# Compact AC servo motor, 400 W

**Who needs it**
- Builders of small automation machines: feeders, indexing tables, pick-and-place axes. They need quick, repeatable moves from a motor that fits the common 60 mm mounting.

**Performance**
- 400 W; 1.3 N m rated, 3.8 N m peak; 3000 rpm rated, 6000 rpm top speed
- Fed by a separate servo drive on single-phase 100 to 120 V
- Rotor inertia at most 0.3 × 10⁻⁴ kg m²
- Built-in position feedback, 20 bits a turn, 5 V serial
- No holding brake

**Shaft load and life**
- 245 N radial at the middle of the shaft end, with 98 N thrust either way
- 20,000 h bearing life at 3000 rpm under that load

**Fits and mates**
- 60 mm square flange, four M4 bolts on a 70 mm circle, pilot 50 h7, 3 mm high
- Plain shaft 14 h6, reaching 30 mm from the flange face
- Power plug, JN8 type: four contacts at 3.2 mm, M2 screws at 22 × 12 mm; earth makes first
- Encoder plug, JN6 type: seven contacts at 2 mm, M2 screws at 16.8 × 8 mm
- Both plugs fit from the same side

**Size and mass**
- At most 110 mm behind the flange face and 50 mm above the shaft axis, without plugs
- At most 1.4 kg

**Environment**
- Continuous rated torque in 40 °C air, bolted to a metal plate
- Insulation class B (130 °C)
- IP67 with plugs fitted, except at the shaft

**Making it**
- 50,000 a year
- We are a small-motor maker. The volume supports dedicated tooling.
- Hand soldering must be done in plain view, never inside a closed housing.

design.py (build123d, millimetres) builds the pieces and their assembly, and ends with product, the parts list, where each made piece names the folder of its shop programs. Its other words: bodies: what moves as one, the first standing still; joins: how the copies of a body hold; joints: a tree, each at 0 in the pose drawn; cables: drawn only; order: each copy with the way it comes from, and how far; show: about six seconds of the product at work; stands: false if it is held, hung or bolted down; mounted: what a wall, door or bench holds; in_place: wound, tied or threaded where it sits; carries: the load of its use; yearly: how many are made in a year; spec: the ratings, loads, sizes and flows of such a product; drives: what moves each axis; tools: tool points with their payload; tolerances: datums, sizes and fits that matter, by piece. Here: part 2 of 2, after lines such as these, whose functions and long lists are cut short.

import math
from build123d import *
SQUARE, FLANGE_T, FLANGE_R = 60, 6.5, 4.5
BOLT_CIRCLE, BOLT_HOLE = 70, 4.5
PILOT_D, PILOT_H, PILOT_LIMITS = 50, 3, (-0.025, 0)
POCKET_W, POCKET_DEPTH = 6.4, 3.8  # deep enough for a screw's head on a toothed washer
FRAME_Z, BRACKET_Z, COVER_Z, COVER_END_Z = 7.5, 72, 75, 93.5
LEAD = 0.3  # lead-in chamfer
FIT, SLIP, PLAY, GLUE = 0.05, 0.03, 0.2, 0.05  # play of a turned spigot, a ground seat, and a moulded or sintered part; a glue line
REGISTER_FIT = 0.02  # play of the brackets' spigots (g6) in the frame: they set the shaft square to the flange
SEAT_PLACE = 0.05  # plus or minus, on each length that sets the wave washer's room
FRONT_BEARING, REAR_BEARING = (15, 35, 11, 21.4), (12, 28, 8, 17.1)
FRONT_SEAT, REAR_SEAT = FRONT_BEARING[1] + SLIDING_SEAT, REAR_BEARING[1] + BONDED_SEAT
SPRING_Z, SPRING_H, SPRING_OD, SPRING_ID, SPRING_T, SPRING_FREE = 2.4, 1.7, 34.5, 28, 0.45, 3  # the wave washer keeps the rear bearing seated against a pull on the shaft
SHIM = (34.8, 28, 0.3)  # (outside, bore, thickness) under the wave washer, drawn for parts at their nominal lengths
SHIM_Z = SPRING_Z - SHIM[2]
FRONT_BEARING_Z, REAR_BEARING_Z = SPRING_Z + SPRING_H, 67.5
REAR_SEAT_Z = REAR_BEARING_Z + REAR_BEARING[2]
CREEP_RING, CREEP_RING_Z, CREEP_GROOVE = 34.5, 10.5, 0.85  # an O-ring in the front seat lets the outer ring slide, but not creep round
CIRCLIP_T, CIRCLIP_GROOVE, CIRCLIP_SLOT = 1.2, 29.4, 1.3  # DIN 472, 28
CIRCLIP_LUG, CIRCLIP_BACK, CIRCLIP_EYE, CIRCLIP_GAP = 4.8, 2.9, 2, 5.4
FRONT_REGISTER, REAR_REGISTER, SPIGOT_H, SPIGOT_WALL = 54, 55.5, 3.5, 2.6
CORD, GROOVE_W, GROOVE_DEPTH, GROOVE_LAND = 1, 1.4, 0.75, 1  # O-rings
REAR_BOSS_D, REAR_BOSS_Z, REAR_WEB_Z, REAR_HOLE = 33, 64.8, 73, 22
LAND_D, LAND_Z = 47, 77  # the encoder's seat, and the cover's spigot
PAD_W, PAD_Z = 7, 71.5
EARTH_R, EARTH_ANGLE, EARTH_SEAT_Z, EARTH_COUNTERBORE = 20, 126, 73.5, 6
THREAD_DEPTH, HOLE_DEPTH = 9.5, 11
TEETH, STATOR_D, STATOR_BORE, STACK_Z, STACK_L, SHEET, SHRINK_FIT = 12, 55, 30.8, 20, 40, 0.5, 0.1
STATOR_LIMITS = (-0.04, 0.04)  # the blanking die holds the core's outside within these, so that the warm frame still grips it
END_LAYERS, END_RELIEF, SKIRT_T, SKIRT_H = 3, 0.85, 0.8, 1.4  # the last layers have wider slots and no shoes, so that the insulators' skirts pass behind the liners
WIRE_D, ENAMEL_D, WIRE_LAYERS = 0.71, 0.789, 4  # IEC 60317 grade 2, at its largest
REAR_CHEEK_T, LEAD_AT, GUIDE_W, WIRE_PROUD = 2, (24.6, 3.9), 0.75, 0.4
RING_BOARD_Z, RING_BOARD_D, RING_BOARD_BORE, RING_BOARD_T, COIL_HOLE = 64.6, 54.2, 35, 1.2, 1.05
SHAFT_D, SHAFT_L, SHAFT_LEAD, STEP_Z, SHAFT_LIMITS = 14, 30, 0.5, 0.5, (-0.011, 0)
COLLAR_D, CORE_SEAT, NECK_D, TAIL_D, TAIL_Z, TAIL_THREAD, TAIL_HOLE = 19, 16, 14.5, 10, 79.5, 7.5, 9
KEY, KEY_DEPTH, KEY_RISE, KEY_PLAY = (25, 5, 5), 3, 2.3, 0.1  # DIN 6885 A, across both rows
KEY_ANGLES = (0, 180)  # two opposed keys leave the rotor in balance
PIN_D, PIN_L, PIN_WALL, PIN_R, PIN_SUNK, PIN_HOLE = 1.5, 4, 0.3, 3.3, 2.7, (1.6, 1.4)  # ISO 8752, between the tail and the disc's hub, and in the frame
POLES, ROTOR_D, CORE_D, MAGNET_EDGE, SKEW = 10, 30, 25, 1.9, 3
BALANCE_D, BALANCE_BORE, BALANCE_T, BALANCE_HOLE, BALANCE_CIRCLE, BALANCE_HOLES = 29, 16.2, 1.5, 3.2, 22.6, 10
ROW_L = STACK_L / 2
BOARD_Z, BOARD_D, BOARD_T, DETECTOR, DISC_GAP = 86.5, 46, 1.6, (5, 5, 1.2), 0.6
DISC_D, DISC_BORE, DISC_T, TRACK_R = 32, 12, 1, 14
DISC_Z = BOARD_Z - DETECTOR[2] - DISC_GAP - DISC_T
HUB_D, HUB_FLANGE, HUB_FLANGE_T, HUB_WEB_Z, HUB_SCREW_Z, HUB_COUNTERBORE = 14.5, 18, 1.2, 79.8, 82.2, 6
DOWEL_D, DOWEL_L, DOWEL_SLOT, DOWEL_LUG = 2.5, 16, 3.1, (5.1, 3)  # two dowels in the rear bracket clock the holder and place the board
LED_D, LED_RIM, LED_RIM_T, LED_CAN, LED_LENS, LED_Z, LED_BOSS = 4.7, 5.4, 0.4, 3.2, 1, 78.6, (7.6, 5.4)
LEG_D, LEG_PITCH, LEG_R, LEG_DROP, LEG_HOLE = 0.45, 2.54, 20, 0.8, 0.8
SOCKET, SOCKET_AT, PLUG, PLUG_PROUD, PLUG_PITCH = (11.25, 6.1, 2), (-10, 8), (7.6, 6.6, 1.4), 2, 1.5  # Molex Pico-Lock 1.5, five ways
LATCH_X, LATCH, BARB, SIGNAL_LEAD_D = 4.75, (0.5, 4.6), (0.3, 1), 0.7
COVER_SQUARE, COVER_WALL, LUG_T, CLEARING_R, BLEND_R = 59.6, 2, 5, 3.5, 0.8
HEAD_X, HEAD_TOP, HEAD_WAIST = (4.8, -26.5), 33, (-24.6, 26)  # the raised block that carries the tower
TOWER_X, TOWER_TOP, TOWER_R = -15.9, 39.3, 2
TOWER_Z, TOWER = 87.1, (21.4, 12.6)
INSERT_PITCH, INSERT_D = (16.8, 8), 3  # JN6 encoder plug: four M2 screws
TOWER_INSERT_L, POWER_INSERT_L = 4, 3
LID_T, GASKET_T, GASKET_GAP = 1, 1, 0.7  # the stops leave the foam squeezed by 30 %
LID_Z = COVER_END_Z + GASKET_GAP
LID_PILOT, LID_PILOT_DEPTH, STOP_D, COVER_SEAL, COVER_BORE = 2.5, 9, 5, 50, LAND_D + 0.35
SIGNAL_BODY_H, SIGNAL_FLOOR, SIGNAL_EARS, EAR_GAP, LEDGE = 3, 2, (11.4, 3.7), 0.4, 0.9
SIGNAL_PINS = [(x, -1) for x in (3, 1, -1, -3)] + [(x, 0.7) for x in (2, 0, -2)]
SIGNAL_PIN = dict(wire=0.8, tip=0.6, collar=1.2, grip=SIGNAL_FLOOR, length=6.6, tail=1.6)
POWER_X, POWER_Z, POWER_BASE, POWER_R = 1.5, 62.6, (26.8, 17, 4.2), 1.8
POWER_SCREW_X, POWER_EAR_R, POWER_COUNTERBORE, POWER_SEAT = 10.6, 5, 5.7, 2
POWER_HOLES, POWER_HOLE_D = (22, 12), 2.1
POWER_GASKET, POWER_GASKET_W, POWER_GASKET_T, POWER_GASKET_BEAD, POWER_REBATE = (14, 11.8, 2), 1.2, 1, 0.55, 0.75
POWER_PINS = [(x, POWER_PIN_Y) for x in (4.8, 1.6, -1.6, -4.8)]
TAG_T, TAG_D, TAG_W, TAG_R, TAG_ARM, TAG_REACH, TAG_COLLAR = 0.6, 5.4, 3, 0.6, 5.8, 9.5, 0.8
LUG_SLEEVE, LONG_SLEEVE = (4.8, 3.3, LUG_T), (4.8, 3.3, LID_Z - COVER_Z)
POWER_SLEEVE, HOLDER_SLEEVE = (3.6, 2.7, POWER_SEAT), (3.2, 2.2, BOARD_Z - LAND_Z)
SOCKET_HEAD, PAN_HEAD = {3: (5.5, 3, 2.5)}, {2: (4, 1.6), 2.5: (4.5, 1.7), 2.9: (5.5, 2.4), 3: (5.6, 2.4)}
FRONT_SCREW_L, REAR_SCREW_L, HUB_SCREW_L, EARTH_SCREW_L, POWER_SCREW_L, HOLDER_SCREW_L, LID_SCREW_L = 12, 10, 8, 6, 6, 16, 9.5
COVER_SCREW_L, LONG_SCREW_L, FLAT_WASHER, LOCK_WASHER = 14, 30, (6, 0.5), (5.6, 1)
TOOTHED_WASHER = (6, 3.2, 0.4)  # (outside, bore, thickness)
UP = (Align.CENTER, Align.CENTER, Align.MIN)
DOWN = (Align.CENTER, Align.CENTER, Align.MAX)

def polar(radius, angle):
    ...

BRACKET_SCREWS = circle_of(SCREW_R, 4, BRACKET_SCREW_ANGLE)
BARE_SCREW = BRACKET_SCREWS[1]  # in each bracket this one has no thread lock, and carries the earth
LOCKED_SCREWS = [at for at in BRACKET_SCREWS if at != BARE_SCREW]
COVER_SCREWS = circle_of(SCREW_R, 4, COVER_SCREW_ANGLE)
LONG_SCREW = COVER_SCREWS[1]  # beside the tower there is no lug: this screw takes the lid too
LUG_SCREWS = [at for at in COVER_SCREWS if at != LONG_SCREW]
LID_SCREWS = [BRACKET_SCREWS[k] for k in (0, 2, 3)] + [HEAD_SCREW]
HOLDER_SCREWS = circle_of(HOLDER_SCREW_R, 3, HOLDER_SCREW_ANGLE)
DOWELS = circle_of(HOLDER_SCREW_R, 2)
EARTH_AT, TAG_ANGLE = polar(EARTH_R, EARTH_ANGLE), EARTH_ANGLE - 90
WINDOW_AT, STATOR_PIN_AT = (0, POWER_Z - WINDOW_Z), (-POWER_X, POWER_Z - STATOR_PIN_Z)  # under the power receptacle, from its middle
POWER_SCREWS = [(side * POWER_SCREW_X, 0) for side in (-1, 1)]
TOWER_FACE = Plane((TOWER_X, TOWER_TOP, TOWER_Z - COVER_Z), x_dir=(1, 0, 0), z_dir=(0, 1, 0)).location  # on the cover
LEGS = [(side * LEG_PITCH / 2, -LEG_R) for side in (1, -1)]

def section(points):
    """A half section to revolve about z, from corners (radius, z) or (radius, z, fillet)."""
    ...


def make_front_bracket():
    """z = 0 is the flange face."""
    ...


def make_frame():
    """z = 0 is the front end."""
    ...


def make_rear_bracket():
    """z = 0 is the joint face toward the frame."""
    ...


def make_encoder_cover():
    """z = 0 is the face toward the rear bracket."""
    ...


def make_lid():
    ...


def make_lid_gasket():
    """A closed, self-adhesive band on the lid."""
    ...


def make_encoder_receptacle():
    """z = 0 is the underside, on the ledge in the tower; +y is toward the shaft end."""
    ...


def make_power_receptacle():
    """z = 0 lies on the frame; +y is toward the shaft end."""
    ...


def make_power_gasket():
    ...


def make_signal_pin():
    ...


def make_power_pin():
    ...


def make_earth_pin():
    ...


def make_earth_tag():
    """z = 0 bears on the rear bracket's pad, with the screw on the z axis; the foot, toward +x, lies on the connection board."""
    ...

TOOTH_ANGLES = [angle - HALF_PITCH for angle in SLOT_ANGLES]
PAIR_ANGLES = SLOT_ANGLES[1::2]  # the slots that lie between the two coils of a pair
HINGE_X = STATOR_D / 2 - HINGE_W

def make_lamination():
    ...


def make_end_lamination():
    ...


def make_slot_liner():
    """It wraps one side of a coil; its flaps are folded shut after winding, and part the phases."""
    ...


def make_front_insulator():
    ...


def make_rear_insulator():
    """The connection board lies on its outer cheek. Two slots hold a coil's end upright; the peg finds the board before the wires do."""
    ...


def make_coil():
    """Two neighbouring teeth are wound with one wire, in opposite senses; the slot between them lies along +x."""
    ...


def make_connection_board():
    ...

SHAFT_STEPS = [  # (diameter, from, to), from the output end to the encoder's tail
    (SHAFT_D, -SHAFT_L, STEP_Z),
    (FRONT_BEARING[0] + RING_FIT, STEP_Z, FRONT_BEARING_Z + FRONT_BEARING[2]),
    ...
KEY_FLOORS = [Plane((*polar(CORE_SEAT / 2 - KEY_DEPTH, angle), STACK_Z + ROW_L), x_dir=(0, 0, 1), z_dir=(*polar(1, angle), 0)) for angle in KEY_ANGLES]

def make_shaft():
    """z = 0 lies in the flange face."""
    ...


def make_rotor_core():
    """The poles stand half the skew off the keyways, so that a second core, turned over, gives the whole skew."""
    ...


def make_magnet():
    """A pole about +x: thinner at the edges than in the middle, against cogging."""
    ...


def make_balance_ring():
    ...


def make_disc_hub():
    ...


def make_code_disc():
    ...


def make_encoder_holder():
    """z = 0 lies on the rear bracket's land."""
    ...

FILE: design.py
def make_led():
    """TO-46 can with lens, its legs formed round the holder's wall to the board; z = 0 is the underside of its rim."""
    reach, rise = LEG_R - TRACK_R, BOARD_Z + BOARD_T + WIRE_PROUD - LED_Z
    with BuildPart() as led:
        with BuildSketch(Plane.XZ):
            with BuildLine():
                Polyline((0, LED_CAN + LED_LENS), (0, 0), (LED_RIM / 2, 0), (LED_RIM / 2, LED_RIM_T), (LED_D / 2, LED_RIM_T), (LED_D / 2, LED_CAN), (2, LED_CAN))
                TangentArc((0, LED_CAN + LED_LENS), (2, LED_CAN), tangent=(1, 0))
            make_face()
        revolve(axis=Axis.Z)
        for x, _ in LEGS:
            with BuildLine() as leg:
                FilletPolyline((x, 0, 0.2), (x, 0, -LEG_DROP), (x, -reach, -LEG_DROP), (x, -reach, rise), radius=0.5)
            with BuildSketch(Plane.XY.offset(0.2)), Locations((x, 0)):
                Circle(LEG_D / 2)
            sweep(path=leg.line)
    return led.part


def make_detector():
    with BuildPart() as detector:
        Box(*DETECTOR, align=DOWN)
    return detector.part


def make_encoder_board():
    with BuildPart() as board:
        with BuildSketch():
            Circle(BOARD_D / 2)
            with Locations(*HOLDER_SCREWS):
                Circle(2.2 / 2, mode=Mode.SUBTRACT)
            with Locations(DOWELS[0]):
                Circle((DOWEL_D + FIT) / 2, mode=Mode.SUBTRACT)
            with Locations(DOWELS[1]):
                SlotOverall(DOWEL_SLOT, DOWEL_D + FIT, mode=Mode.SUBTRACT)
            with Locations(*LEGS):
                Circle(LEG_HOLE / 2, mode=Mode.SUBTRACT)
        extrude(amount=BOARD_T)
    return board.part


def plug_plan(play=0):
    """The plug from above, with a latch arm down each side; y = 0 is the socket's middle."""
    width, length, _ = PLUG
    inside, tip = LATCH_X - LATCH[0], PLUG_PROUD - LATCH[1]
    half = [(0, PLUG_PROUD), (LATCH_X, PLUG_PROUD), (LATCH_X, tip + BARB[1]), (LATCH_X + BARB[0], tip + BARB[1]), (LATCH_X, tip)]
    half += [(inside, tip), (inside, PLUG_PROUD - 1), (width / 2, PLUG_PROUD - 1), (width / 2, PLUG_PROUD - length), (0, PLUG_PROUD - length)]
    with BuildSketch() as plan:
        Polygon(*half[::-1], align=None)
        mirror(about=Plane.YZ)
        if play:
            offset(amount=play, kind=Kind.INTERSECTION)
    return Pos(Y=SOCKET[1] / 2) * plan.sketch


def make_board_socket():
    """z = 0 lies on the board; the mouth looks along +y, and the barbs catch in its side walls."""
    floor = (SOCKET[2] - PLUG[2]) / 2
    with BuildPart() as socket:
        Box(*SOCKET, align=UP)
        extrude(Pos(Z=floor) * plug_plan(SLIP), amount=PLUG[2], dir=(0, 0, 1), mode=Mode.SUBTRACT)
        with Locations((0, SOCKET[1] / 2, floor)):
            Box(2 * LATCH_X, 2 * (LATCH[1] - PLUG_PROUD), PLUG[2], align=UP, mode=Mode.SUBTRACT)
    return socket.part


def make_harness_plug():
    with BuildPart() as plug:
        extrude(Pos(Z=(SOCKET[2] - PLUG[2]) / 2) * plug_plan(), amount=PLUG[2], dir=(0, 0, 1))
    return plug.part


# ---------------------------------------------------------------- standard parts

def make_inner_ring(bearing):
    bore, _, width, split = bearing
    with BuildPart() as ring:
        Cylinder(split / 2, width, align=UP)
        Hole(bore / 2)
    return ring.part


def make_outer_ring(bearing):
    _, outside, width, split = bearing
    with BuildPart() as ring:
        Cylinder(outside / 2, width, align=UP)
        chamfer(ring.edges().filter_by(GeomType.CIRCLE), LEAD)
        Hole(split / 2 + 0.05)
    return ring.part


def make_wave_washer():
    """Three waves, squeezed from their free height; their crests press into the bearing's outer ring."""
    wave = (SPRING_H + 0.2 - SPRING_T) / 2
    rims = [Edge.make_spline([(*polar(d / 2, a), wave + polar(wave, 3 * a)[0]) for a in range(0, 360, 10)], periodic=True) for d in (SPRING_ID, SPRING_OD)]
    with BuildPart() as washer:
        extrude(Face.make_surface_from_curves(*rims), amount=SPRING_T, dir=(0, 0, 1))
    return washer.part


def make_circlip():
    outer = CIRCLIP_GROOVE / 2
    reach, across = outer - CIRCLIP_LUG + CIRCLIP_EYE, CIRCLIP_GAP / 2 + CIRCLIP_EYE
    with BuildPart() as ring:
        with BuildSketch():
            Circle(outer)
            with Locations((0, -0.2 * CIRCLIP_BACK)):
                Circle(outer - 0.8 * CIRCLIP_BACK, mode=Mode.SUBTRACT)
            eyes = [(side * across, -math.sqrt(reach**2 - across**2)) for side in (-1, 1)]
            with Locations(*eyes):
                Circle(CIRCLIP_EYE)
                Circle(CIRCLIP_EYE / 2, mode=Mode.SUBTRACT)
            Rectangle(CIRCLIP_GAP + 0.2, 2 * outer, align=(Align.CENTER, Align.MAX), mode=Mode.SUBTRACT)
        extrude(amount=CIRCLIP_T)
    return ring.part


def make_o_ring(bore):
    with BuildPart() as ring:
        Torus((bore + CORD) / 2, CORD / 2)
    return ring.part


def make_socket_screw(d, length):
    head, high, key = SOCKET_HEAD[d]
    with BuildPart() as screw:
        revolve(section([(0, -length), (0.38 * d, -length), (d / 2, 0.12 * d - length), (d / 2, 0), (head / 2, 0), (head / 2, high - 0.3), (head / 2 - 0.25, high), (0, high)]), Axis.Z)
        with BuildSketch(Plane.XY.offset(high)):
            RegularPolygon(key / 2, 6, major_radius=False)
        extrude(amount=-0.55 * high, mode=Mode.SUBTRACT)
    return screw.part


def make_pan_screw(d, length, washers=(), point=0.12):
    """A cross-recessed pan head; captive washers lie between z = 0 and the head."""
    head, high = PAN_HEAD[d]
    under = sum(t for _, t in washers)
    with BuildPart() as screw:
        revolve(section([(0, under - length), (d * (0.5 - min(point, 0.4)), under - length), (d / 2, under - length + point * d), (d / 2, under), (0, under)]), Axis.Z)
        z = 0
        for outside, thick in washers:
            revolve(section([(0, z), (outside / 2, z, thick / 4), (outside / 2, z + thick, thick / 4), (0, z + thick)]), Axis.Z)
            z += thick
        with Locations((0, 0, under)):
            Cylinder(head / 2, high, align=UP)
        fillet(screw.edges().sort_by(Axis.Z)[-1], 0.55 * high)
        for turn in (0, 90):
            with BuildSketch(Plane.XZ.rotated((0, 0, turn))):
                Polygon((-0.28 * head, under + high), (-0.08 * head, under + 0.35 * high), (0.08 * head, under + 0.35 * high), (0.28 * head, under + high), align=None)
            extrude(amount=0.11 * d, both=True, mode=Mode.SUBTRACT)
    return screw.part


def make_insert(length):
    with BuildPart() as insert:
        Cylinder(INSERT_D / 2, length, align=DOWN)
        Hole(2 / 2)
    return insert.part


def make_sleeve(sizes):
    outside, bore, length = sizes
    with BuildPart() as sleeve:
        Cylinder(outside / 2, length, align=UP)
        Hole(bore / 2)
    return sleeve.part


def make_dowel():
    with BuildPart() as dowel:
        Cylinder(DOWEL_D / 2, DOWEL_L, align=UP)
        chamfer(dowel.edges().filter_by(GeomType.CIRCLE), DOWEL_D / 10)
    return dowel.part


def make_key():
    length, width, height = KEY
    with BuildPart() as key:
        with BuildSketch():
            SlotOverall(length, width)
        extrude(amount=height)
        chamfer(key.edges() - key.edges().filter_by(Axis.Z), LEAD)
    return key.part


def make_spring_pin():
    with BuildPart() as pin:
        Cylinder(PIN_D / 2, PIN_L, align=UP)
        chamfer(pin.edges().filter_by(GeomType.CIRCLE), PIN_WALL / 2)
        Hole(PIN_D / 2 - PIN_WALL)
        with Locations((0, PIN_D / 2)):
            Box(0.18, PIN_D, PIN_L, align=UP, mode=Mode.SUBTRACT)
    return pin.part


def make_toothed_washer():
    outside, bore, thick = TOOTHED_WASHER
    with BuildPart() as washer:
        Cylinder(outside / 2, thick, align=UP)
        Hole(bore / 2)
        with PolarLocations(outside / 2, 8):
            Box(1.4, 0.5, 4 * thick, mode=Mode.SUBTRACT)
    return washer.part


def make_lock_washer():
    outside, thick = LOCK_WASHER
    with BuildPart() as washer:
        Cylinder(outside / 2, thick, align=UP)
        Hole(outside / 2 - thick)
        with Locations(Location((outside / 2, 0, thick / 2), (30, 0, 0))):
            Box(outside / 2, 0.22, 4 * thick, mode=Mode.SUBTRACT)
    return washer.part


# ---------------------------------------------------------------- places

MOTOR = Plane((0, 0, SQUARE / 2), x_dir=(-1, 0, 0), z_dir=(0, 1, 0)).location
POWER = MOTOR * Plane((POWER_X, SQUARE / 2, POWER_Z), x_dir=(1, 0, 0), z_dir=(0, 1, 0)).location
SIGNAL = MOTOR * Plane((TOWER_X, TOWER_TOP - SIGNAL_BODY_H, TOWER_Z), x_dir=(1, 0, 0), z_dir=(0, 1, 0)).location
FORWARD = Rot(180, 0, 0)  # turns a piece's +z toward the shaft end
LAYERS = round(STACK_L / SHEET)
END_SHEETS = [*range(END_LAYERS), *range(LAYERS - END_LAYERS, LAYERS)]
FRONT_SEAL, REAR_SEAL = (register - 2 * GROOVE_DEPTH for register in (FRONT_REGISTER, REAR_REGISTER))
POLE_ANGLES = [[(row - 0.5) * SKEW + 360 * k / POLES for k in range(POLES)] for row in (0, 1)]
SEAL_MIDDLE = GROOVE_LAND + GROOVE_W / 2


def at_depth(z, at=(0, 0), turn=0):
    return MOTOR * Pos(*at, z) * Rot(0, 0, turn)


def grid(pitch):
    return [(sx * pitch[0] / 2, sy * pitch[1] / 2) for sx in (-1, 1) for sy in (-1, 1)]


def tower_inserts():
    return [TOWER_FACE * Pos(*at) * make_insert(TOWER_INSERT_L) for at in grid(INSERT_PITCH)]


def power_inserts():
    return [Pos(*at) * FORWARD * make_insert(POWER_INSERT_L) for at in grid(POWER_HOLES)]


def sleeves(sizes, places):
    return [Pos(*at) * make_sleeve(sizes) for at in places]


if __name__ == "__main__":
    sheet, end_sheet, liner, coil = make_lamination(), make_end_lamination(), make_slot_liner(), make_coil()
    front_insulator, rear_insulator = make_front_insulator(), make_rear_insulator()
    core, magnet, balance_ring = make_rotor_core(), make_magnet(), make_balance_ring()
    power_pin, signal_pin, key, dowel = make_power_pin(), make_signal_pin(), make_key(), make_dowel()
    power_sleeve, holder_sleeve, lug_sleeve = make_sleeve(POWER_SLEEVE), make_sleeve(HOLDER_SLEEVE), make_sleeve(LUG_SLEEVE)
    tower_insert, power_insert = make_insert(TOWER_INSERT_L), make_insert(POWER_INSERT_L)
    front_screw, rear_screw = make_socket_screw(3, FRONT_SCREW_L), make_socket_screw(3, REAR_SCREW_L)
    toothed_washer = make_toothed_washer()
    power_screw, holder_screw = make_pan_screw(2.5, POWER_SCREW_L), make_pan_screw(2, HOLDER_SCREW_L)
    cover_screw, lid_screw = make_pan_screw(3, COVER_SCREW_L), make_pan_screw(2.9, LID_SCREW_L, point=0.8)
    assembly = Compound(children=[
        at_depth(FRAME_Z) * make_frame(),  # Frame-1
        MOTOR * make_front_bracket(),  # Front bracket-1
        at_depth(BRACKET_Z) * make_rear_bracket(),  # Rear bracket-1
        *[at_depth(POCKET_DEPTH, at) * FORWARD * front_screw for at in LOCKED_SCREWS],  # Front screw
        *[at_depth(COVER_Z, at) * rear_screw for at in LOCKED_SCREWS],  # Rear screw
        *[place * toothed_washer for place in (at_depth(POCKET_DEPTH, BARE_SCREW) * FORWARD, at_depth(COVER_Z, BARE_SCREW))],  # Toothed washer
        at_depth(POCKET_DEPTH - TOOTHED_WASHER[2], BARE_SCREW) * FORWARD * make_socket_screw(3, FRONT_SCREW_L),  # Front earth screw-1
        at_depth(COVER_Z + TOOTHED_WASHER[2], BARE_SCREW) * make_socket_screw(3, REAR_SCREW_L),  # Rear earth screw-1
        at_depth(FRAME_Z + SEAL_MIDDLE) * make_o_ring(FRONT_SEAL),  # Front O-ring-1
        at_depth(BRACKET_Z - SEAL_MIDDLE) * make_o_ring(REAR_SEAL),  # Rear O-ring-1
        POWER * Pos(*STATOR_PIN_AT, HINGE_X - SQUARE / 2) * make_spring_pin(),  # Stator pin-1
        *[at_depth(STACK_Z + k * SHEET) * sheet for k in range(END_LAYERS, LAYERS - END_LAYERS)],  # Lamination
        *[at_depth(STACK_Z + k * SHEET) * end_sheet for k in END_SHEETS],  # End lamination
        *[at_depth(STACK_Z, turn=a) * side * liner for side in (Pos(), Pos(Z=STACK_L) * FORWARD) for a in TOOTH_ANGLES],  # Slot liner
        *[at_depth(STACK_Z, turn=a) * FORWARD * front_insulator for a in TOOTH_ANGLES],  # Front insulator
        *[at_depth(STACK_Z + STACK_L, turn=a) * rear_insulator for a in TOOTH_ANGLES],  # Rear insulator
        *[at_depth(STACK_Z + STACK_L / 2, turn=a) * coil for a in PAIR_ANGLES],  # Coil
        at_depth(RING_BOARD_Z) * make_connection_board(),  # Connection board-1
        at_depth(PAD_Z, EARTH_AT, TAG_ANGLE) * FORWARD * make_earth_tag(),  # Earth tag-1
        at_depth(EARTH_SEAT_Z, EARTH_AT) * make_lock_washer(),  # Earth washer-1
        at_depth(EARTH_SEAT_Z + LOCK_WASHER[1], EARTH_AT) * make_pan_screw(3, EARTH_SCREW_L),  # Earth screw-1
        MOTOR * make_shaft(),  # Shaft-1
        *[MOTOR * floor.location * key for floor in KEY_FLOORS],  # Key
        *[place * core for place in (at_depth(STACK_Z), at_depth(STACK_Z + STACK_L) * FORWARD)],  # Rotor core
        *[at_depth(STACK_Z + row * ROW_L + GLUE, turn=a) * magnet for row in (0, 1) for a in POLE_ANGLES[row]],  # Magnet
        *[at_depth(z) * balance_ring for z in (STACK_Z - BALANCE_T, STACK_Z + STACK_L)],  # Balance ring
        at_depth(FRONT_BEARING_Z) * make_inner_ring(FRONT_BEARING),  # Front bearing inner-1
        at_depth(FRONT_BEARING_Z) * make_outer_ring(FRONT_BEARING),  # Front bearing outer-1
        at_depth(REAR_BEARING_Z) * make_inner_ring(REAR_BEARING),  # Rear bearing inner-1
        at_depth(REAR_BEARING_Z) * make_outer_ring(REAR_BEARING),  # Rear bearing outer-1
        at_depth(SHIM_Z) * make_sleeve(SHIM),  # Shim-1
        at_depth(SPRING_Z) * make_wave_washer(),  # Wave washer-1
        at_depth(CREEP_RING_Z) * make_o_ring(CREEP_RING),  # Bearing O-ring-1
        at_depth(REAR_BEARING_Z - CIRCLIP_T) * make_circlip(),  # Circlip-1
        POWER * make_power_receptacle(),  # Power receptacle-1
        POWER * Pos(Z=(POWER_REBATE - POWER_GASKET_T) / 2) * make_power_gasket(),  # Power gasket-1
        *[POWER * Pos(*at) * power_pin for at in POWER_PINS[:3]],  # Power pin
        POWER * Pos(*POWER_PINS[3]) * make_earth_pin(),  # Earth pin-1
        *[POWER * Pos(*at) * power_sleeve for at in POWER_SCREWS],  # Power sleeve
        *[POWER * Pos(*at, POWER_SEAT) * Rot(0, 0, 45) * power_screw for at in POWER_SCREWS],  # Receptacle screw
        *[POWER * Pos(*at) * FORWARD * power_insert for at in grid(POWER_HOLES)],  # Power insert
        at_depth(LAND_Z) * make_encoder_holder(),  # Encoder holder-1
        *[at_depth(LAND_Z, at) * holder_sleeve for at in HOLDER_SCREWS],  # Holder sleeve
        *[at_depth(REAR_WEB_Z, at) * dowel for at in DOWELS],  # Encoder dowel
        at_depth(LED_Z, (0, -TRACK_R)) * make_led(),  # LED-1
        at_depth(TAIL_Z - PIN_SUNK, (PIN_R, 0)) * make_spring_pin(),  # Hub pin-1
        at_depth(REAR_SEAT_Z) * make_disc_hub(),  # Disc hub-1
        at_depth(HUB_SCREW_Z) * make_socket_screw(3, HUB_SCREW_L),  # Hub screw-1
        at_depth(DISC_Z) * make_code_disc(),  # Code disc-1
        at_depth(BOARD_Z) * make_encoder_board(),  # Encoder board-1
        at_depth(BOARD_Z, (0, -TRACK_R)) * make_detector(),  # Detector-1
        at_depth(BOARD_Z + BOARD_T, SOCKET_AT) * make_board_socket(),  # Board socket-1
        at_depth(BOARD_Z + BOARD_T, SOCKET_AT) * make_harness_plug(),  # Harness plug-1
        *[at_depth(BOARD_Z + BOARD_T, at) * holder_screw for at in HOLDER_SCREWS],  # Holder screw
        at_depth(COVER_Z) * make_encoder_cover(),  # Encoder cover-1
        *[at_depth(COVER_Z, at) * lug_sleeve for at in LUG_SCREWS],  # Lug sleeve
        at_depth(COVER_Z, LONG_SCREW) * make_sleeve(LONG_SLEEVE),  # Long sleeve-1
        at_depth(COVER_Z + GROOVE_DEPTH / 2) * make_o_ring(COVER_SEAL),  # Cover O-ring-1
        *[at_depth(COVER_Z + LUG_T, at) * cover_screw for at in LUG_SCREWS],  # Cover screw
        *[SIGNAL * Pos(*at, SIGNAL_BODY_H) * tower_insert for at in grid(INSERT_PITCH)],  # Encoder insert
        SIGNAL * make_encoder_receptacle(),  # Encoder receptacle-1
        *[SIGNAL * Pos(*at) * signal_pin for at in SIGNAL_PINS],  # Signal pin
        at_depth(LID_Z - GASKET_T) * make_lid_gasket(),  # Lid gasket-1
        at_depth(LID_Z) * make_lid(),  # Lid-1
        *[at_depth(LID_Z + LID_T, at) * lid_screw for at in LID_SCREWS],  # Lid screw
        at_depth(LID_Z + LID_T, LONG_SCREW) * make_pan_screw(3, LONG_SCREW_L, (FLAT_WASHER, LOCK_WASHER)),  # Long screw-1
    ])


# ---------------------------------------------------------------- product

FRONT, REAR, ABOVE, BELOW = [0, -1, 0], [0, 1, 0], [0, 0, 1], [0, 0, -1]


def world(place, *point):
    return [round(v, 3) for v in (place * Pos(*point)).position]


def copies(name, count):
    return [f"{name}-{k + 1}" for k in range(count)]


def put(names, way, travel):
    return {"put": [names] if isinstance(names, str) else names, "from": way, "travel": travel}


def tapped(d, pitch, start, end, male=False):
    return {"male": male, "d": d, "pitch": pitch, "from": list(start), "to": list(end)}


def made(folder, material, finish, **more):
    return {"folder": folder, "material": material, "finish": finish, **more}


def bought(name, material, finish, grams, **more):
    return {"bought": name, "material": material, "finish": finish, "grams": grams, **more}


def lead(d, colour, *stations):
    return {"d": d, "finish": f"{colour} plastic", "through": [["stator", at, way] for at, way in stations]}


def outward(angle):
    return world(Pos(Z=-SQUARE / 2) * MOTOR, *polar(1, angle), 0)


def bought_sleeve(sizes, grams):
    return bought("compression limiter, brass, knurled, {:g} x {:g} x {:g}".format(*sizes), "brass", "brass", grams)


def fitted(d, z, size, **more):
    return {"at": [*polar(d / 2, TOOTH_ANGLES[0]), z], "size": size, **more}


def placed(radius, z):
    return {"at": [radius, 0, z], "place": SEAT_PLACE}


def signal_lead(way, pin, colour):
    tail = world(SIGNAL, *SIGNAL_PINS[pin], -SIGNAL_PIN["tail"])
    chimney = world(SIGNAL, *SIGNAL_PINS[pin], HEAD_TOP - COVER_WALL - TOWER_TOP + SIGNAL_BODY_H)
    over_board = [world(at_depth(BOARD_Z + BOARD_T, SOCKET_AT), (2 - way) * PLUG_PITCH, SOCKET[1] / 2 + PLUG_PROUD + ahead, SOCKET[2] / 2) for ahead in (PLUG[1], 0)]
    return lead(SIGNAL_LEAD_D, colour, *[(point, BELOW) for point in (tail, chimney, *over_board)])


END_LAMINATIONS, LINERS, COILS = copies("End lamination", 2 * END_LAYERS), copies("Slot liner", 2 * TEETH), copies("Coil", len(PAIR_ANGLES))
LAMINATIONS = END_LAMINATIONS[:END_LAYERS] + copies("Lamination", LAYERS - 2 * END_LAYERS) + END_LAMINATIONS[END_LAYERS:]
COVER_BRASS = copies("Encoder insert", 4) + copies("Lug sleeve", 3) + ["Long sleeve-1"]
FRONT_CAPS, REAR_CAPS, MAGNETS = copies("Front insulator", TEETH), copies("Rear insulator", TEETH), copies("Magnet", 2 * POLES)
POWER_CONTACTS, SIGNAL_CONTACTS = copies("Power pin", 3) + ["Earth pin-1"], copies("Signal pin", len(SIGNAL_PINS))
POWER_BRASS = POWER_CONTACTS + copies("Power insert", 4) + copies("Power sleeve", 2)
FRAME_L = BRACKET_Z - FRAME_Z
WASHERS_T = FLAT_WASHER[1] + LOCK_WASHER[1]
SPIGOT_LANDS = (GROOVE_LAND / 2, 2 * SEAL_MIDDLE - GROOVE_LAND / 2)  # each side of the O-ring

product = {
    "name": "AC servo motor, 400 W, 60 mm flange",
    "yearly": 50000,
    "pieces": {
        "Frame": made("frame", "aluminium 6063-T6", "aluminium", threads=[
            *[tapped(3, 0.5, (*at, 0), (*at, THREAD_DEPTH)) for at in BRACKET_SCREWS],
            *[tapped(3, 0.5, (*at, FRAME_L), (*at, FRAME_L - THREAD_DEPTH)) for at in BRACKET_SCREWS + COVER_SCREWS],
            *[tapped(2.5, 0.45, (POWER_X + x, SQUARE / 2, POWER_Z - FRAME_Z), (POWER_X + x, SQUARE / 2 - POWER_SCREW_L, POWER_Z - FRAME_Z)) for x, _ in POWER_SCREWS]]),
        "Front bracket": made("front_bracket", "aluminium A380", "aluminium"),
        "Rear bracket": made("rear_bracket", "aluminium A380", "aluminium"),
        "Lamination": made("lamination", "electrical steel M400-50A", "steel"),
        "End lamination": made("end_lamination", "electrical steel M400-50A", "steel"),
        "Slot liner": made("slot_liner", "PET", "white plastic"),
        "Front insulator": made("front_insulator", "PBT-GF30 V0", "#e6dfc8 plastic"),
        "Rear insulator": made("rear_insulator", "PBT-GF30 V0", "#e6dfc8 plastic"),
        "Connection board": made("connection_board", "FR4", "green"),
        "Shaft": made("shaft", "steel C45", "bright steel"),
        "Rotor core": made("rotor_core", "sintered steel", "steel"),
        "Balance ring": made("balance_ring", "brass C260", "brass"),
        "Power receptacle": made("power_receptacle", "PBT-GF30 V0", "black plastic"),
        "Power gasket": made("power_gasket", "rubber NBR", "black rubber"),
        "Power pin": made("power_pin", "brass C260", "gold"),
        "Earth pin": made("earth_pin", "brass C260", "gold"),
        "Earth tag": made("earth_tag", "brass C260", "tinned", threads=[tapped(3, 0.5, (0, 0, 0), (0, 0, TAG_T + TAG_COLLAR))]),
        "Encoder holder": made("encoder_holder", "PBT-GF30", "black plastic"),
        "Disc hub": made("disc_hub", "aluminium 6061-T6", "aluminium"),
        "Encoder board": made("encoder_board", "FR4", "green"),
        "Encoder cover": made("encoder_cover", "PBT-GF30 V0", "black plastic"),
        "Encoder receptacle": made("encoder_receptacle", "PBT-GF30 V0", "black plastic"),
        "Signal pin": made("signal_pin", "brass C260", "gold"),
        "Lid gasket": made("lid_gasket", "foam", "black rubber"),  # closed-cell EPDM: solid rubber would bow the lid between its screws
        "Lid": made("lid", "steel DC01", "black paint"),
        "Coil": bought(f"enamelled copper wire {WIRE_D}, grade 2, 6.1 m: two coils of 30 turns, 0.265 ohm, 4.6 A", "copper", "copper", 21.8),
        "Magnet": bought("neodymium arc magnet N48SH, 8 x 2.5 x 20, nickel plated", "NdFeB", "nickel", 2.5),
        "Key": bought("parallel key DIN6885 A 5 x 5 x 25, steel C45", "steel C45", "bright steel", 4.7),
        "Hub pin": bought("slotted spring pin ISO 8752 1.5 x 4, heavy duty, 1.58 kN", "spring steel", "oiled spring steel", 0.033, flexible=True),
        "Stator pin": bought("slotted spring pin ISO 8752 1.5 x 4, heavy duty, 1.58 kN", "spring steel", "oiled spring steel", 0.033, flexible=True),
        "Encoder dowel": {"bought": f"ISO2338 {DOWEL_D}x{DOWEL_L}"},
        "Front bearing inner": {"bought": "BEARING 6202", "clearance": "C3", "grams": 13},
        "Front bearing outer": {"bought": "BEARING 6202", "clearance": "C3", "grams": 32},  # balls, cage and seals count with the outer rings
        "Rear bearing inner": {"bought": "BEARING 6001", "clearance": "C3", "grams": 6},
        "Rear bearing outer": {"bought": "BEARING 6001", "clearance": "C3", "grams": 16},
        "Wave washer": bought(f"wave spring washer for bearing 6202, {SPRING_OD} x {SPRING_ID} x {SPRING_T}, free height {SPRING_FREE}, 110 N at {SPRING_H}", "spring steel", "bright steel", 1, flexible=True),
        "Shim": bought("shim ring {:g} x {:g} x {:g}, picked from 0.1 to 0.9 thick in steps of 0.05".format(*SHIM), "spring steel", "bright steel", 0.79),
        "Circlip": bought("bore circlip DIN 472 28 x 1.2, groove 29.4 x 1.3", "spring steel", "blackened spring steel", 1.777, flexible=True),
        "Front O-ring": {"bought": f"ORING {FRONT_SEAL:g}x{CORD}", "material": "rubber NBR"},
        "Rear O-ring": {"bought": f"ORING {REAR_SEAL:g}x{CORD}", "material": "rubber NBR"},
        "Bearing O-ring": {"bought": f"ORING {CREEP_RING}x{CORD}", "material": "rubber NBR"},
        "Cover O-ring": {"bought": f"ORING {COVER_SEAL}x{CORD}", "material": "rubber NBR"},
        "Code disc": bought("encoder code disc 32 x 12 x 1, chrome on glass, 1024 lines with index and pole tracks", "glass", "clear", 1.7),
        "LED": bought("infrared LED 850 nm 20 mA, TO-46 with lens, formed legs", "steel", "nickel", 0.35),
        "Detector": bought("photodiode array 5 x 5 for optical encoders, sine and cosine, 3.3 V", "epoxy", "black plastic", 0.06),

        "Board socket": bought("Molex Pico-Lock 1.5 socket 504050-0591, 5 ways, side entry, 3 A, 105 C", "PA6", "black plastic", 0.2),
        "Harness plug": bought("Molex Pico-Lock 1.5 plug 504051-0501, 5 ways, keyed, side latches, 3 A, 105 C", "PA6", "#e6dfc8 plastic", 0.1),
        "Power sleeve": bought_sleeve(POWER_SLEEVE, 0.08),  # the sleeves' knurls are left undrawn
        "Holder sleeve": bought_sleeve(HOLDER_SLEEVE, 0.34),
        "Lug sleeve": bought_sleeve(LUG_SLEEVE, 0.41),
        "Long sleeve": bought_sleeve(LONG_SLEEVE, 1.54),
        "Encoder insert": {"bought": f"INSERT M2x{TOWER_INSERT_L}"},  # the inserts' knurls are left undrawn
        "Power insert": {"bought": f"INSERT M2x{POWER_INSERT_L}", "finish": "blackened brass"},
        "Earth washer": bought("spring lock washer M3, DIN 7980, square section, 3.1 x 5.6 x 1", "zinc steel", "zinc steel", 0.102),
        "Toothed washer": bought("toothed lock washer M3, 3.2 x 6 x 0.4", "zinc steel", "zinc steel", 0.055),
        "Front earth screw": {"bought": f"ISO4762 M3x{FRONT_SCREW_L}", "finish": "zinc steel"},  # bare threads; the zinc tells these two from the rest
        "Rear earth screw": {"bought": f"ISO4762 M3x{REAR_SCREW_L}", "finish": "zinc steel"},
        # The other bracket screws and the cover and holder screws come with a patch of thread lock, which has no join of its own
        "Front screw": {"bought": f"ISO4762 M3x{FRONT_SCREW_L}", "finish": "blackened steel"},
        "Rear screw": {"bought": f"ISO4762 M3x{REAR_SCREW_L}", "finish": "blackened steel"},
        "Hub screw": {"bought": f"ISO4762 M3x{HUB_SCREW_L}"},
        "Earth screw": {"bought": f"ISO7045 M3x{EARTH_SCREW_L}"},
        "Receptacle screw": bought(f"pan head screw JIS B 1111 M2.5x{POWER_SCREW_L}, head 4.5 x 1.7, precoated with thread sealant", "steel", "nickel", 0.4,
                                   threads=[tapped(2.5, 0.45, (0, 0, 0), (0, 0, -POWER_SCREW_L), male=True)]),
        "Holder screw": {"bought": f"ISO7045 M2x{HOLDER_SCREW_L}"},
        "Cover screw": {"bought": f"ISO7045 M3x{COVER_SCREW_L}", "finish": "blackened steel"},
        "Lid screw": {"bought": f"TAPPING 2.9x{LID_SCREW_L}", "finish": "blackened steel"},
        "Long screw": bought(f"pan head screw M3x{LONG_SCREW_L} with captive spring and flat washer", "steel", "blackened steel", 2,
                             threads=[tapped(3, 0.5, (0, 0, 0), (0, 0, WASHERS_T - LONG_SCREW_L), male=True)]),
    },
    "bodies": {
        "stator": ["Frame-1"],
        "rotor": ["Shaft-1", *copies("Key", 2), "Hub pin-1", *copies("Rotor core", 2), *MAGNETS, *copies("Balance ring", 2), "Front bearing inner-1", "Rear bearing inner-1", "Disc hub-1", "Hub screw-1", "Code disc-1"],
    },
    "joins": [
        *[[a, b, "press"] for a, b in zip(LAMINATIONS, LAMINATIONS[1:])],  # peg in pit, in the blanking die
        *[[layer, "Frame-1", "press"] for layer in LAMINATIONS],  # the frame is shrunk on
        ["Stator pin-1", "Frame-1", "press"],
        *[[cap, LAMINATIONS[0], "glue"] for cap in FRONT_CAPS],  # vacuum impregnation bonds caps, liners, coils and board
        *[[cap, part, "glue"] for part in (LAMINATIONS[-1], "Connection board-1") for cap in REAR_CAPS],
        *[[COILS[k % TEETH // 2], part, "glue"] for parts in (LINERS, FRONT_CAPS, REAR_CAPS) for k, part in enumerate(parts)],
        *[[part, "Connection board-1", "solder"] for part in COILS + POWER_CONTACTS + ["Earth tag-1"]],
        *[[part, "Shaft-1", "press"] for part in ("Front bearing inner-1", "Rear bearing inner-1", "Hub pin-1")],
        *[[row, "Shaft-1", "glue"] for row in copies("Rotor core", 2)],  # retaining compound; the keys drive
        *[[ring, row, "glue"] for ring, row in zip(copies("Balance ring", 2), copies("Rotor core", 2))],
        *[[pole, f"Rotor core-{k // POLES + 1}", "glue"] for k, pole in enumerate(MAGNETS)],
        ["Rear bearing outer-1", "Rear bracket-1", "glue"],  # retaining compound, which takes none of the bearing's clearance
        *[[pin, "Rear bracket-1", "press"] for pin in copies("Encoder dowel", 2)],
        ["Front bearing outer-1", "Bearing O-ring-1", "press"],  # a grip of about 12 N, through which the wave washer slides the ring
        *[["Power receptacle-1", pin, "overmould"] for pin in POWER_BRASS],
        *[[screw, "Frame-1", "glue"] for screw in copies("Receptacle screw", 2)],  # the sealant locks the threads and shuts their holes
        *[["Encoder receptacle-1", pin, "overmould"] for pin in SIGNAL_CONTACTS],
        *[["Encoder cover-1", insert, "overmould"] for insert in COVER_BRASS],
        *[["Encoder holder-1", insert, "overmould"] for insert in copies("Holder sleeve", 3)],
        ["Encoder receptacle-1", "Encoder cover-1", "glue"],  # epoxy all round, which is its seal too
        ["Hub screw-1", "Shaft-1", "glue"],  # thread lock
        ["Code disc-1", "Disc hub-1", "glue"],  # set by ultraviolet light
        ["LED-1", "Encoder holder-1", "glue"],
        *[[part, "Encoder board-1", "solder"] for part in ("LED-1", "Detector-1", "Board socket-1")],
        ["Harness plug-1", "Board socket-1", "snap"],
        ["Lid gasket-1", "Lid-1", "glue"],  # its own adhesive back
    ],
    "tolerances": {
        "Shaft": {"features": [
            fitted(SHAFT_D, -SHAFT_L / 2, list(SHAFT_LIMITS), position=0.01),
            *[fitted(d, (start + end) / 2, "js5") for d, start, end in (SHAFT_STEPS[1], SHAFT_STEPS[5])],  # drawn at the middle of k5
            placed(COLLAR_D / 2 - 1, FRONT_BEARING_Z + FRONT_BEARING[2])]},
        "Front bracket": {"features": [
            fitted(PILOT_D, -PILOT_H / 2, list(PILOT_LIMITS), position=0.03),
            *[fitted(FRONT_REGISTER - REGISTER_FIT, FRAME_Z + z, "js6") for z in SPIGOT_LANDS],  # drawn at the middle of g6
            placed(SPRING_OD / 2 - 1, SHIM_Z)]},
        "Rear bracket": {"features": [
            *[fitted(REAR_REGISTER - REGISTER_FIT, -z, "js6") for z in SPIGOT_LANDS],
            placed(REAR_SEAT / 2 - 1, REAR_SEAT_Z - BRACKET_Z)]},
        "Frame": {"features": [fitted(STATOR_D - SHRINK_FIT, FRAME_L / 2, "JS6"), placed(SQUARE / 2 - 1, FRAME_L)]},
        **{name: {"features": [fitted(STATOR_D, SHEET / 2, list(STATOR_LIMITS))]} for name in ("Lamination", "End lamination")},
    },
    "joints": [{"name": "shaft", "type": "hinge", "on": "stator", "moves": "rotor", "at": world(MOTOR, 0, 0, 0), "axis": FRONT}],
    # With warm magnets the air gap gives 1.41 N m at 4.6 A and 3.88 at 13.8 A, of which iron and bearings take 0.05. It induces 55 V
    # between leads at the rated 3000 rpm; the drive weakens the field to reach 6000. At 4.6 A the hot copper loses 45 W and the rest 16 W:
    # on its mounting plate in air of 40 C the brackets reach 88 C and the winding 112 C, 120 C at its hottest, under the 130 C of class B.
    "drives": [{"joint": "shaft", "by": ["Coil-1", "Magnet-1"], "rated": 1.3, "peak": 3.8, "speed": 36000, "brake": False}],
    "tools": [{"on": "Shaft-1", "at": world(MOTOR, 0, 0, -SHAFT_L / 2), "payload_kg": 25}],
    # Supply, all from the servo drive in its cabinet, which also holds the overload trip, the dynamic brake and the safe torque off:
    #   motor    three phases from a link of 140 to 170 V, 4.6 A rms, 19.5 A at the crest: power pins 1 to 3, whose tails are soldered
    #            to the connection board with no lead between; two pairs of coils in series a phase, star point on the board
    #   earth    pin 4, which makes first: its tail and the earth tag are soldered side by side on one land, and the tag is drawn
    #            against the rear bracket by a screw and washer of its own; one bare screw in each bracket carries it on to frame and flange
    #   encoder  5 V, 0.1 A: signal pins, five leads (5 V, 0 V, data, inverted data, shield), latched plug, encoder board;
    #            the board feeds the LED, and makes 3.3 V for its detector, interpolator, controller and RS-485 driver
    "cables": [signal_lead(way, pin, colour) for way, (pin, colour) in enumerate([(0, "red"), (4, "black"), (1, "blue"), (5, "#7a3fa0"), (2, "#7ab82a")])],
    "order": [
        {"group": "core", "steps": [{"put": LAMINATIONS[:1]}, *[put(layer, REAR, 10) for layer in LAMINATIONS[1:]]]},  # the die does this: the core leaves it as one pack
        {"group": "stator", "steps": [
            {"put": ["@core"]},
            *[put(FRONT_CAPS[k::2], FRONT, 10) for k in (0, 1)],
            put(LINERS[:TEETH], REAR, 45),
            put(LINERS[TEETH:], REAR, 45),
            *[put(REAR_CAPS[k::2], REAR, 10) for k in (0, 1)],
            # The core is opened out flat on its hinges, so that the nozzle passes freely between the teeth. Once wound, it is rolled shut
            # on a mandrel and laser welded along the floor of its keyway; it is drawn shut throughout
            {"put": COILS, "in_place": "wound"},
            put("Connection board-1", REAR, 10),
            put("Earth tag-1", REAR, 10)]},  # the stator is then soldered, flash tested, and vacuum impregnated with its pads and tag masked
        {"group": "rotor", "steps": [
            {"put": ["Shaft-1"]},
            put("Balance ring-1", REAR, 70),
            *[put(name, outward(angle), 6) for name, angle in zip(copies("Key", 2), KEY_ANGLES)],
            *[put(row, REAR, 70) for row in copies("Rotor core", 2)],
            *[put(pole, outward(angle), 6) for pole, angle in zip(MAGNETS, POLE_ANGLES[0] + POLE_ANGLES[1])],
            put("Hub pin-1", REAR, 5),
            put("Balance ring-2", REAR, 25),
            put(["Front bearing inner-1", "Front bearing outer-1"], FRONT, 50)]},
        {"group": "rear end", "steps": [
            {"put": ["Rear bracket-1"]},
            put(["Rear bearing inner-1", "Rear bearing outer-1"], FRONT, 15),
            put("Circlip-1", FRONT, 10),
            put(copies("Encoder dowel", 2), REAR, 10),
            put("Rear O-ring-1", FRONT, 10)]},
        {"group": "front end", "steps": [{"put": ["Front bracket-1"]}, put("Front O-ring-1", REAR, 10), put("Shim-1", REAR, 15), put("Wave washer-1", REAR, 15), put("Bearing O-ring-1", REAR, 10)]},  # the shim is picked to the measured room and the washer's measured force
        {"group": "power inlet", "steps": [
            {"put": POWER_BRASS},
            put("Power receptacle-1", ABOVE, 10),
            put("Power gasket-1", BELOW, 5)]},
        {"group": "light source", "steps": [{"put": copies("Holder sleeve", 3)}, put("Encoder holder-1", REAR, 12), put("LED-1", FRONT, 15)]},  # moulded round the sleeves
        {"group": "board", "steps": [{"put": ["Encoder board-1"]}, put("Detector-1", FRONT, 5), put("Board socket-1", REAR, 5)]},
        {"group": "signal inlet", "steps": [{"put": SIGNAL_CONTACTS}, put("Encoder receptacle-1", ABOVE, 10)]},  # moulded round them
        {"group": "cover", "steps": [
            {"put": COVER_BRASS},
            put("Encoder cover-1", BELOW, 10),
            put("@signal inlet", ABOVE, 10),
            put("Cover O-ring-1", FRONT, 5)]},
        {"group": "lid", "steps": [{"put": ["Lid-1"]}, put("Lid gasket-1", FRONT, 5)]},
        {"put": ["Frame-1"]},
        put("Stator pin-1", ABOVE, 5),
        # The stator stands on a jig by the rear face of its connection board, and the frame lands on the same jig by its rear end:
        # the board is then within 0.03 of its place under the pins' tails, whatever the height of the core
        put("@stator", REAR, 60),  # into the frame at 165 C, with its keyway on the pin
        put("@power inlet", ABOVE, 10),  # the four tails slide down the board's rear face onto their pads
        put(copies("Receptacle screw", 2), ABOVE, 12),  # the tails are then soldered, in plain view from the open rear
        put("@rear end", REAR, 15),
        put("Toothed washer-2", REAR, 10),
        put(copies("Rear screw", 3) + ["Rear earth screw-1"], REAR, 15),
        put("Earth washer-1", REAR, 10),
        put("Earth screw-1", REAR, 15),
        put("@rotor", FRONT, 80),  # a sleeve backs the rear inner ring, so that the balls take no force
        put("@front end", FRONT, 50),
        put("Toothed washer-1", FRONT, 10),
        put(copies("Front screw", 3) + ["Front earth screw-1"], FRONT, 20),
        put("@light source", REAR, 15),
        put("Disc hub-1", REAR, 15),
        put("Hub screw-1", REAR, 15),
        put("Code disc-1", REAR, 5),  # the shaft is turned under a camera, and a vacuum chuck shifts the disc until its track runs true within 0.003; only then is the glue set
        put("@board", REAR, 10),
        put(copies("Holder screw", 3), REAR, 20),
        put("@cover", REAR, 25),
        put(copies("Cover screw", 3), REAR, 30),
        {"put": ["Harness plug-1"], "path": [[0, 0, 4], [0, 10, 0]]},
        put("@lid", REAR, 5),
        put(copies("Lid screw", len(LID_SCREWS)) + ["Long screw-1"], REAR, 35),
    ],
    "show": [
        {"move": {"shaft": 90}, "seconds": 0.7},
        {"move": {"shaft": 180}, "seconds": 0.7},
        {"move": {"shaft": -180}, "seconds": 1.4},
        {"move": {"shaft": 1440}, "seconds": 3.2, "steady": True},
    ],
    "carries": [{"on": ["Shaft-1"], "newtons": 245}],
    "stands": False,
    "mounted": ["Front bracket-1"],
    "spec": {
        "size": [SQUARE, 129, 74.3],
        "grams": 1200,
        "volts": 100,  # the class of the drive's supply; the motor itself never hangs on the mains
        "watts": 400,
        "ip": 67,  # with both plugs on, and save at the shaft
        "mates": [["Front bracket-1", f"PCD {BOLT_CIRCLE}"]],
        "loads": [
            {"on": "Shaft-1", "newtons": 245, "way": BELOW, "at": world(MOTOR, 0, 0, -SHAFT_L / 2)},
            {"on": "Shaft-1", "newtons": 98, "way": REAR, "at": world(MOTOR, 0, 0, -SHAFT_L)},
            {"joint": "shaft", "newton_metres": 3.8},
        ],
    },
}
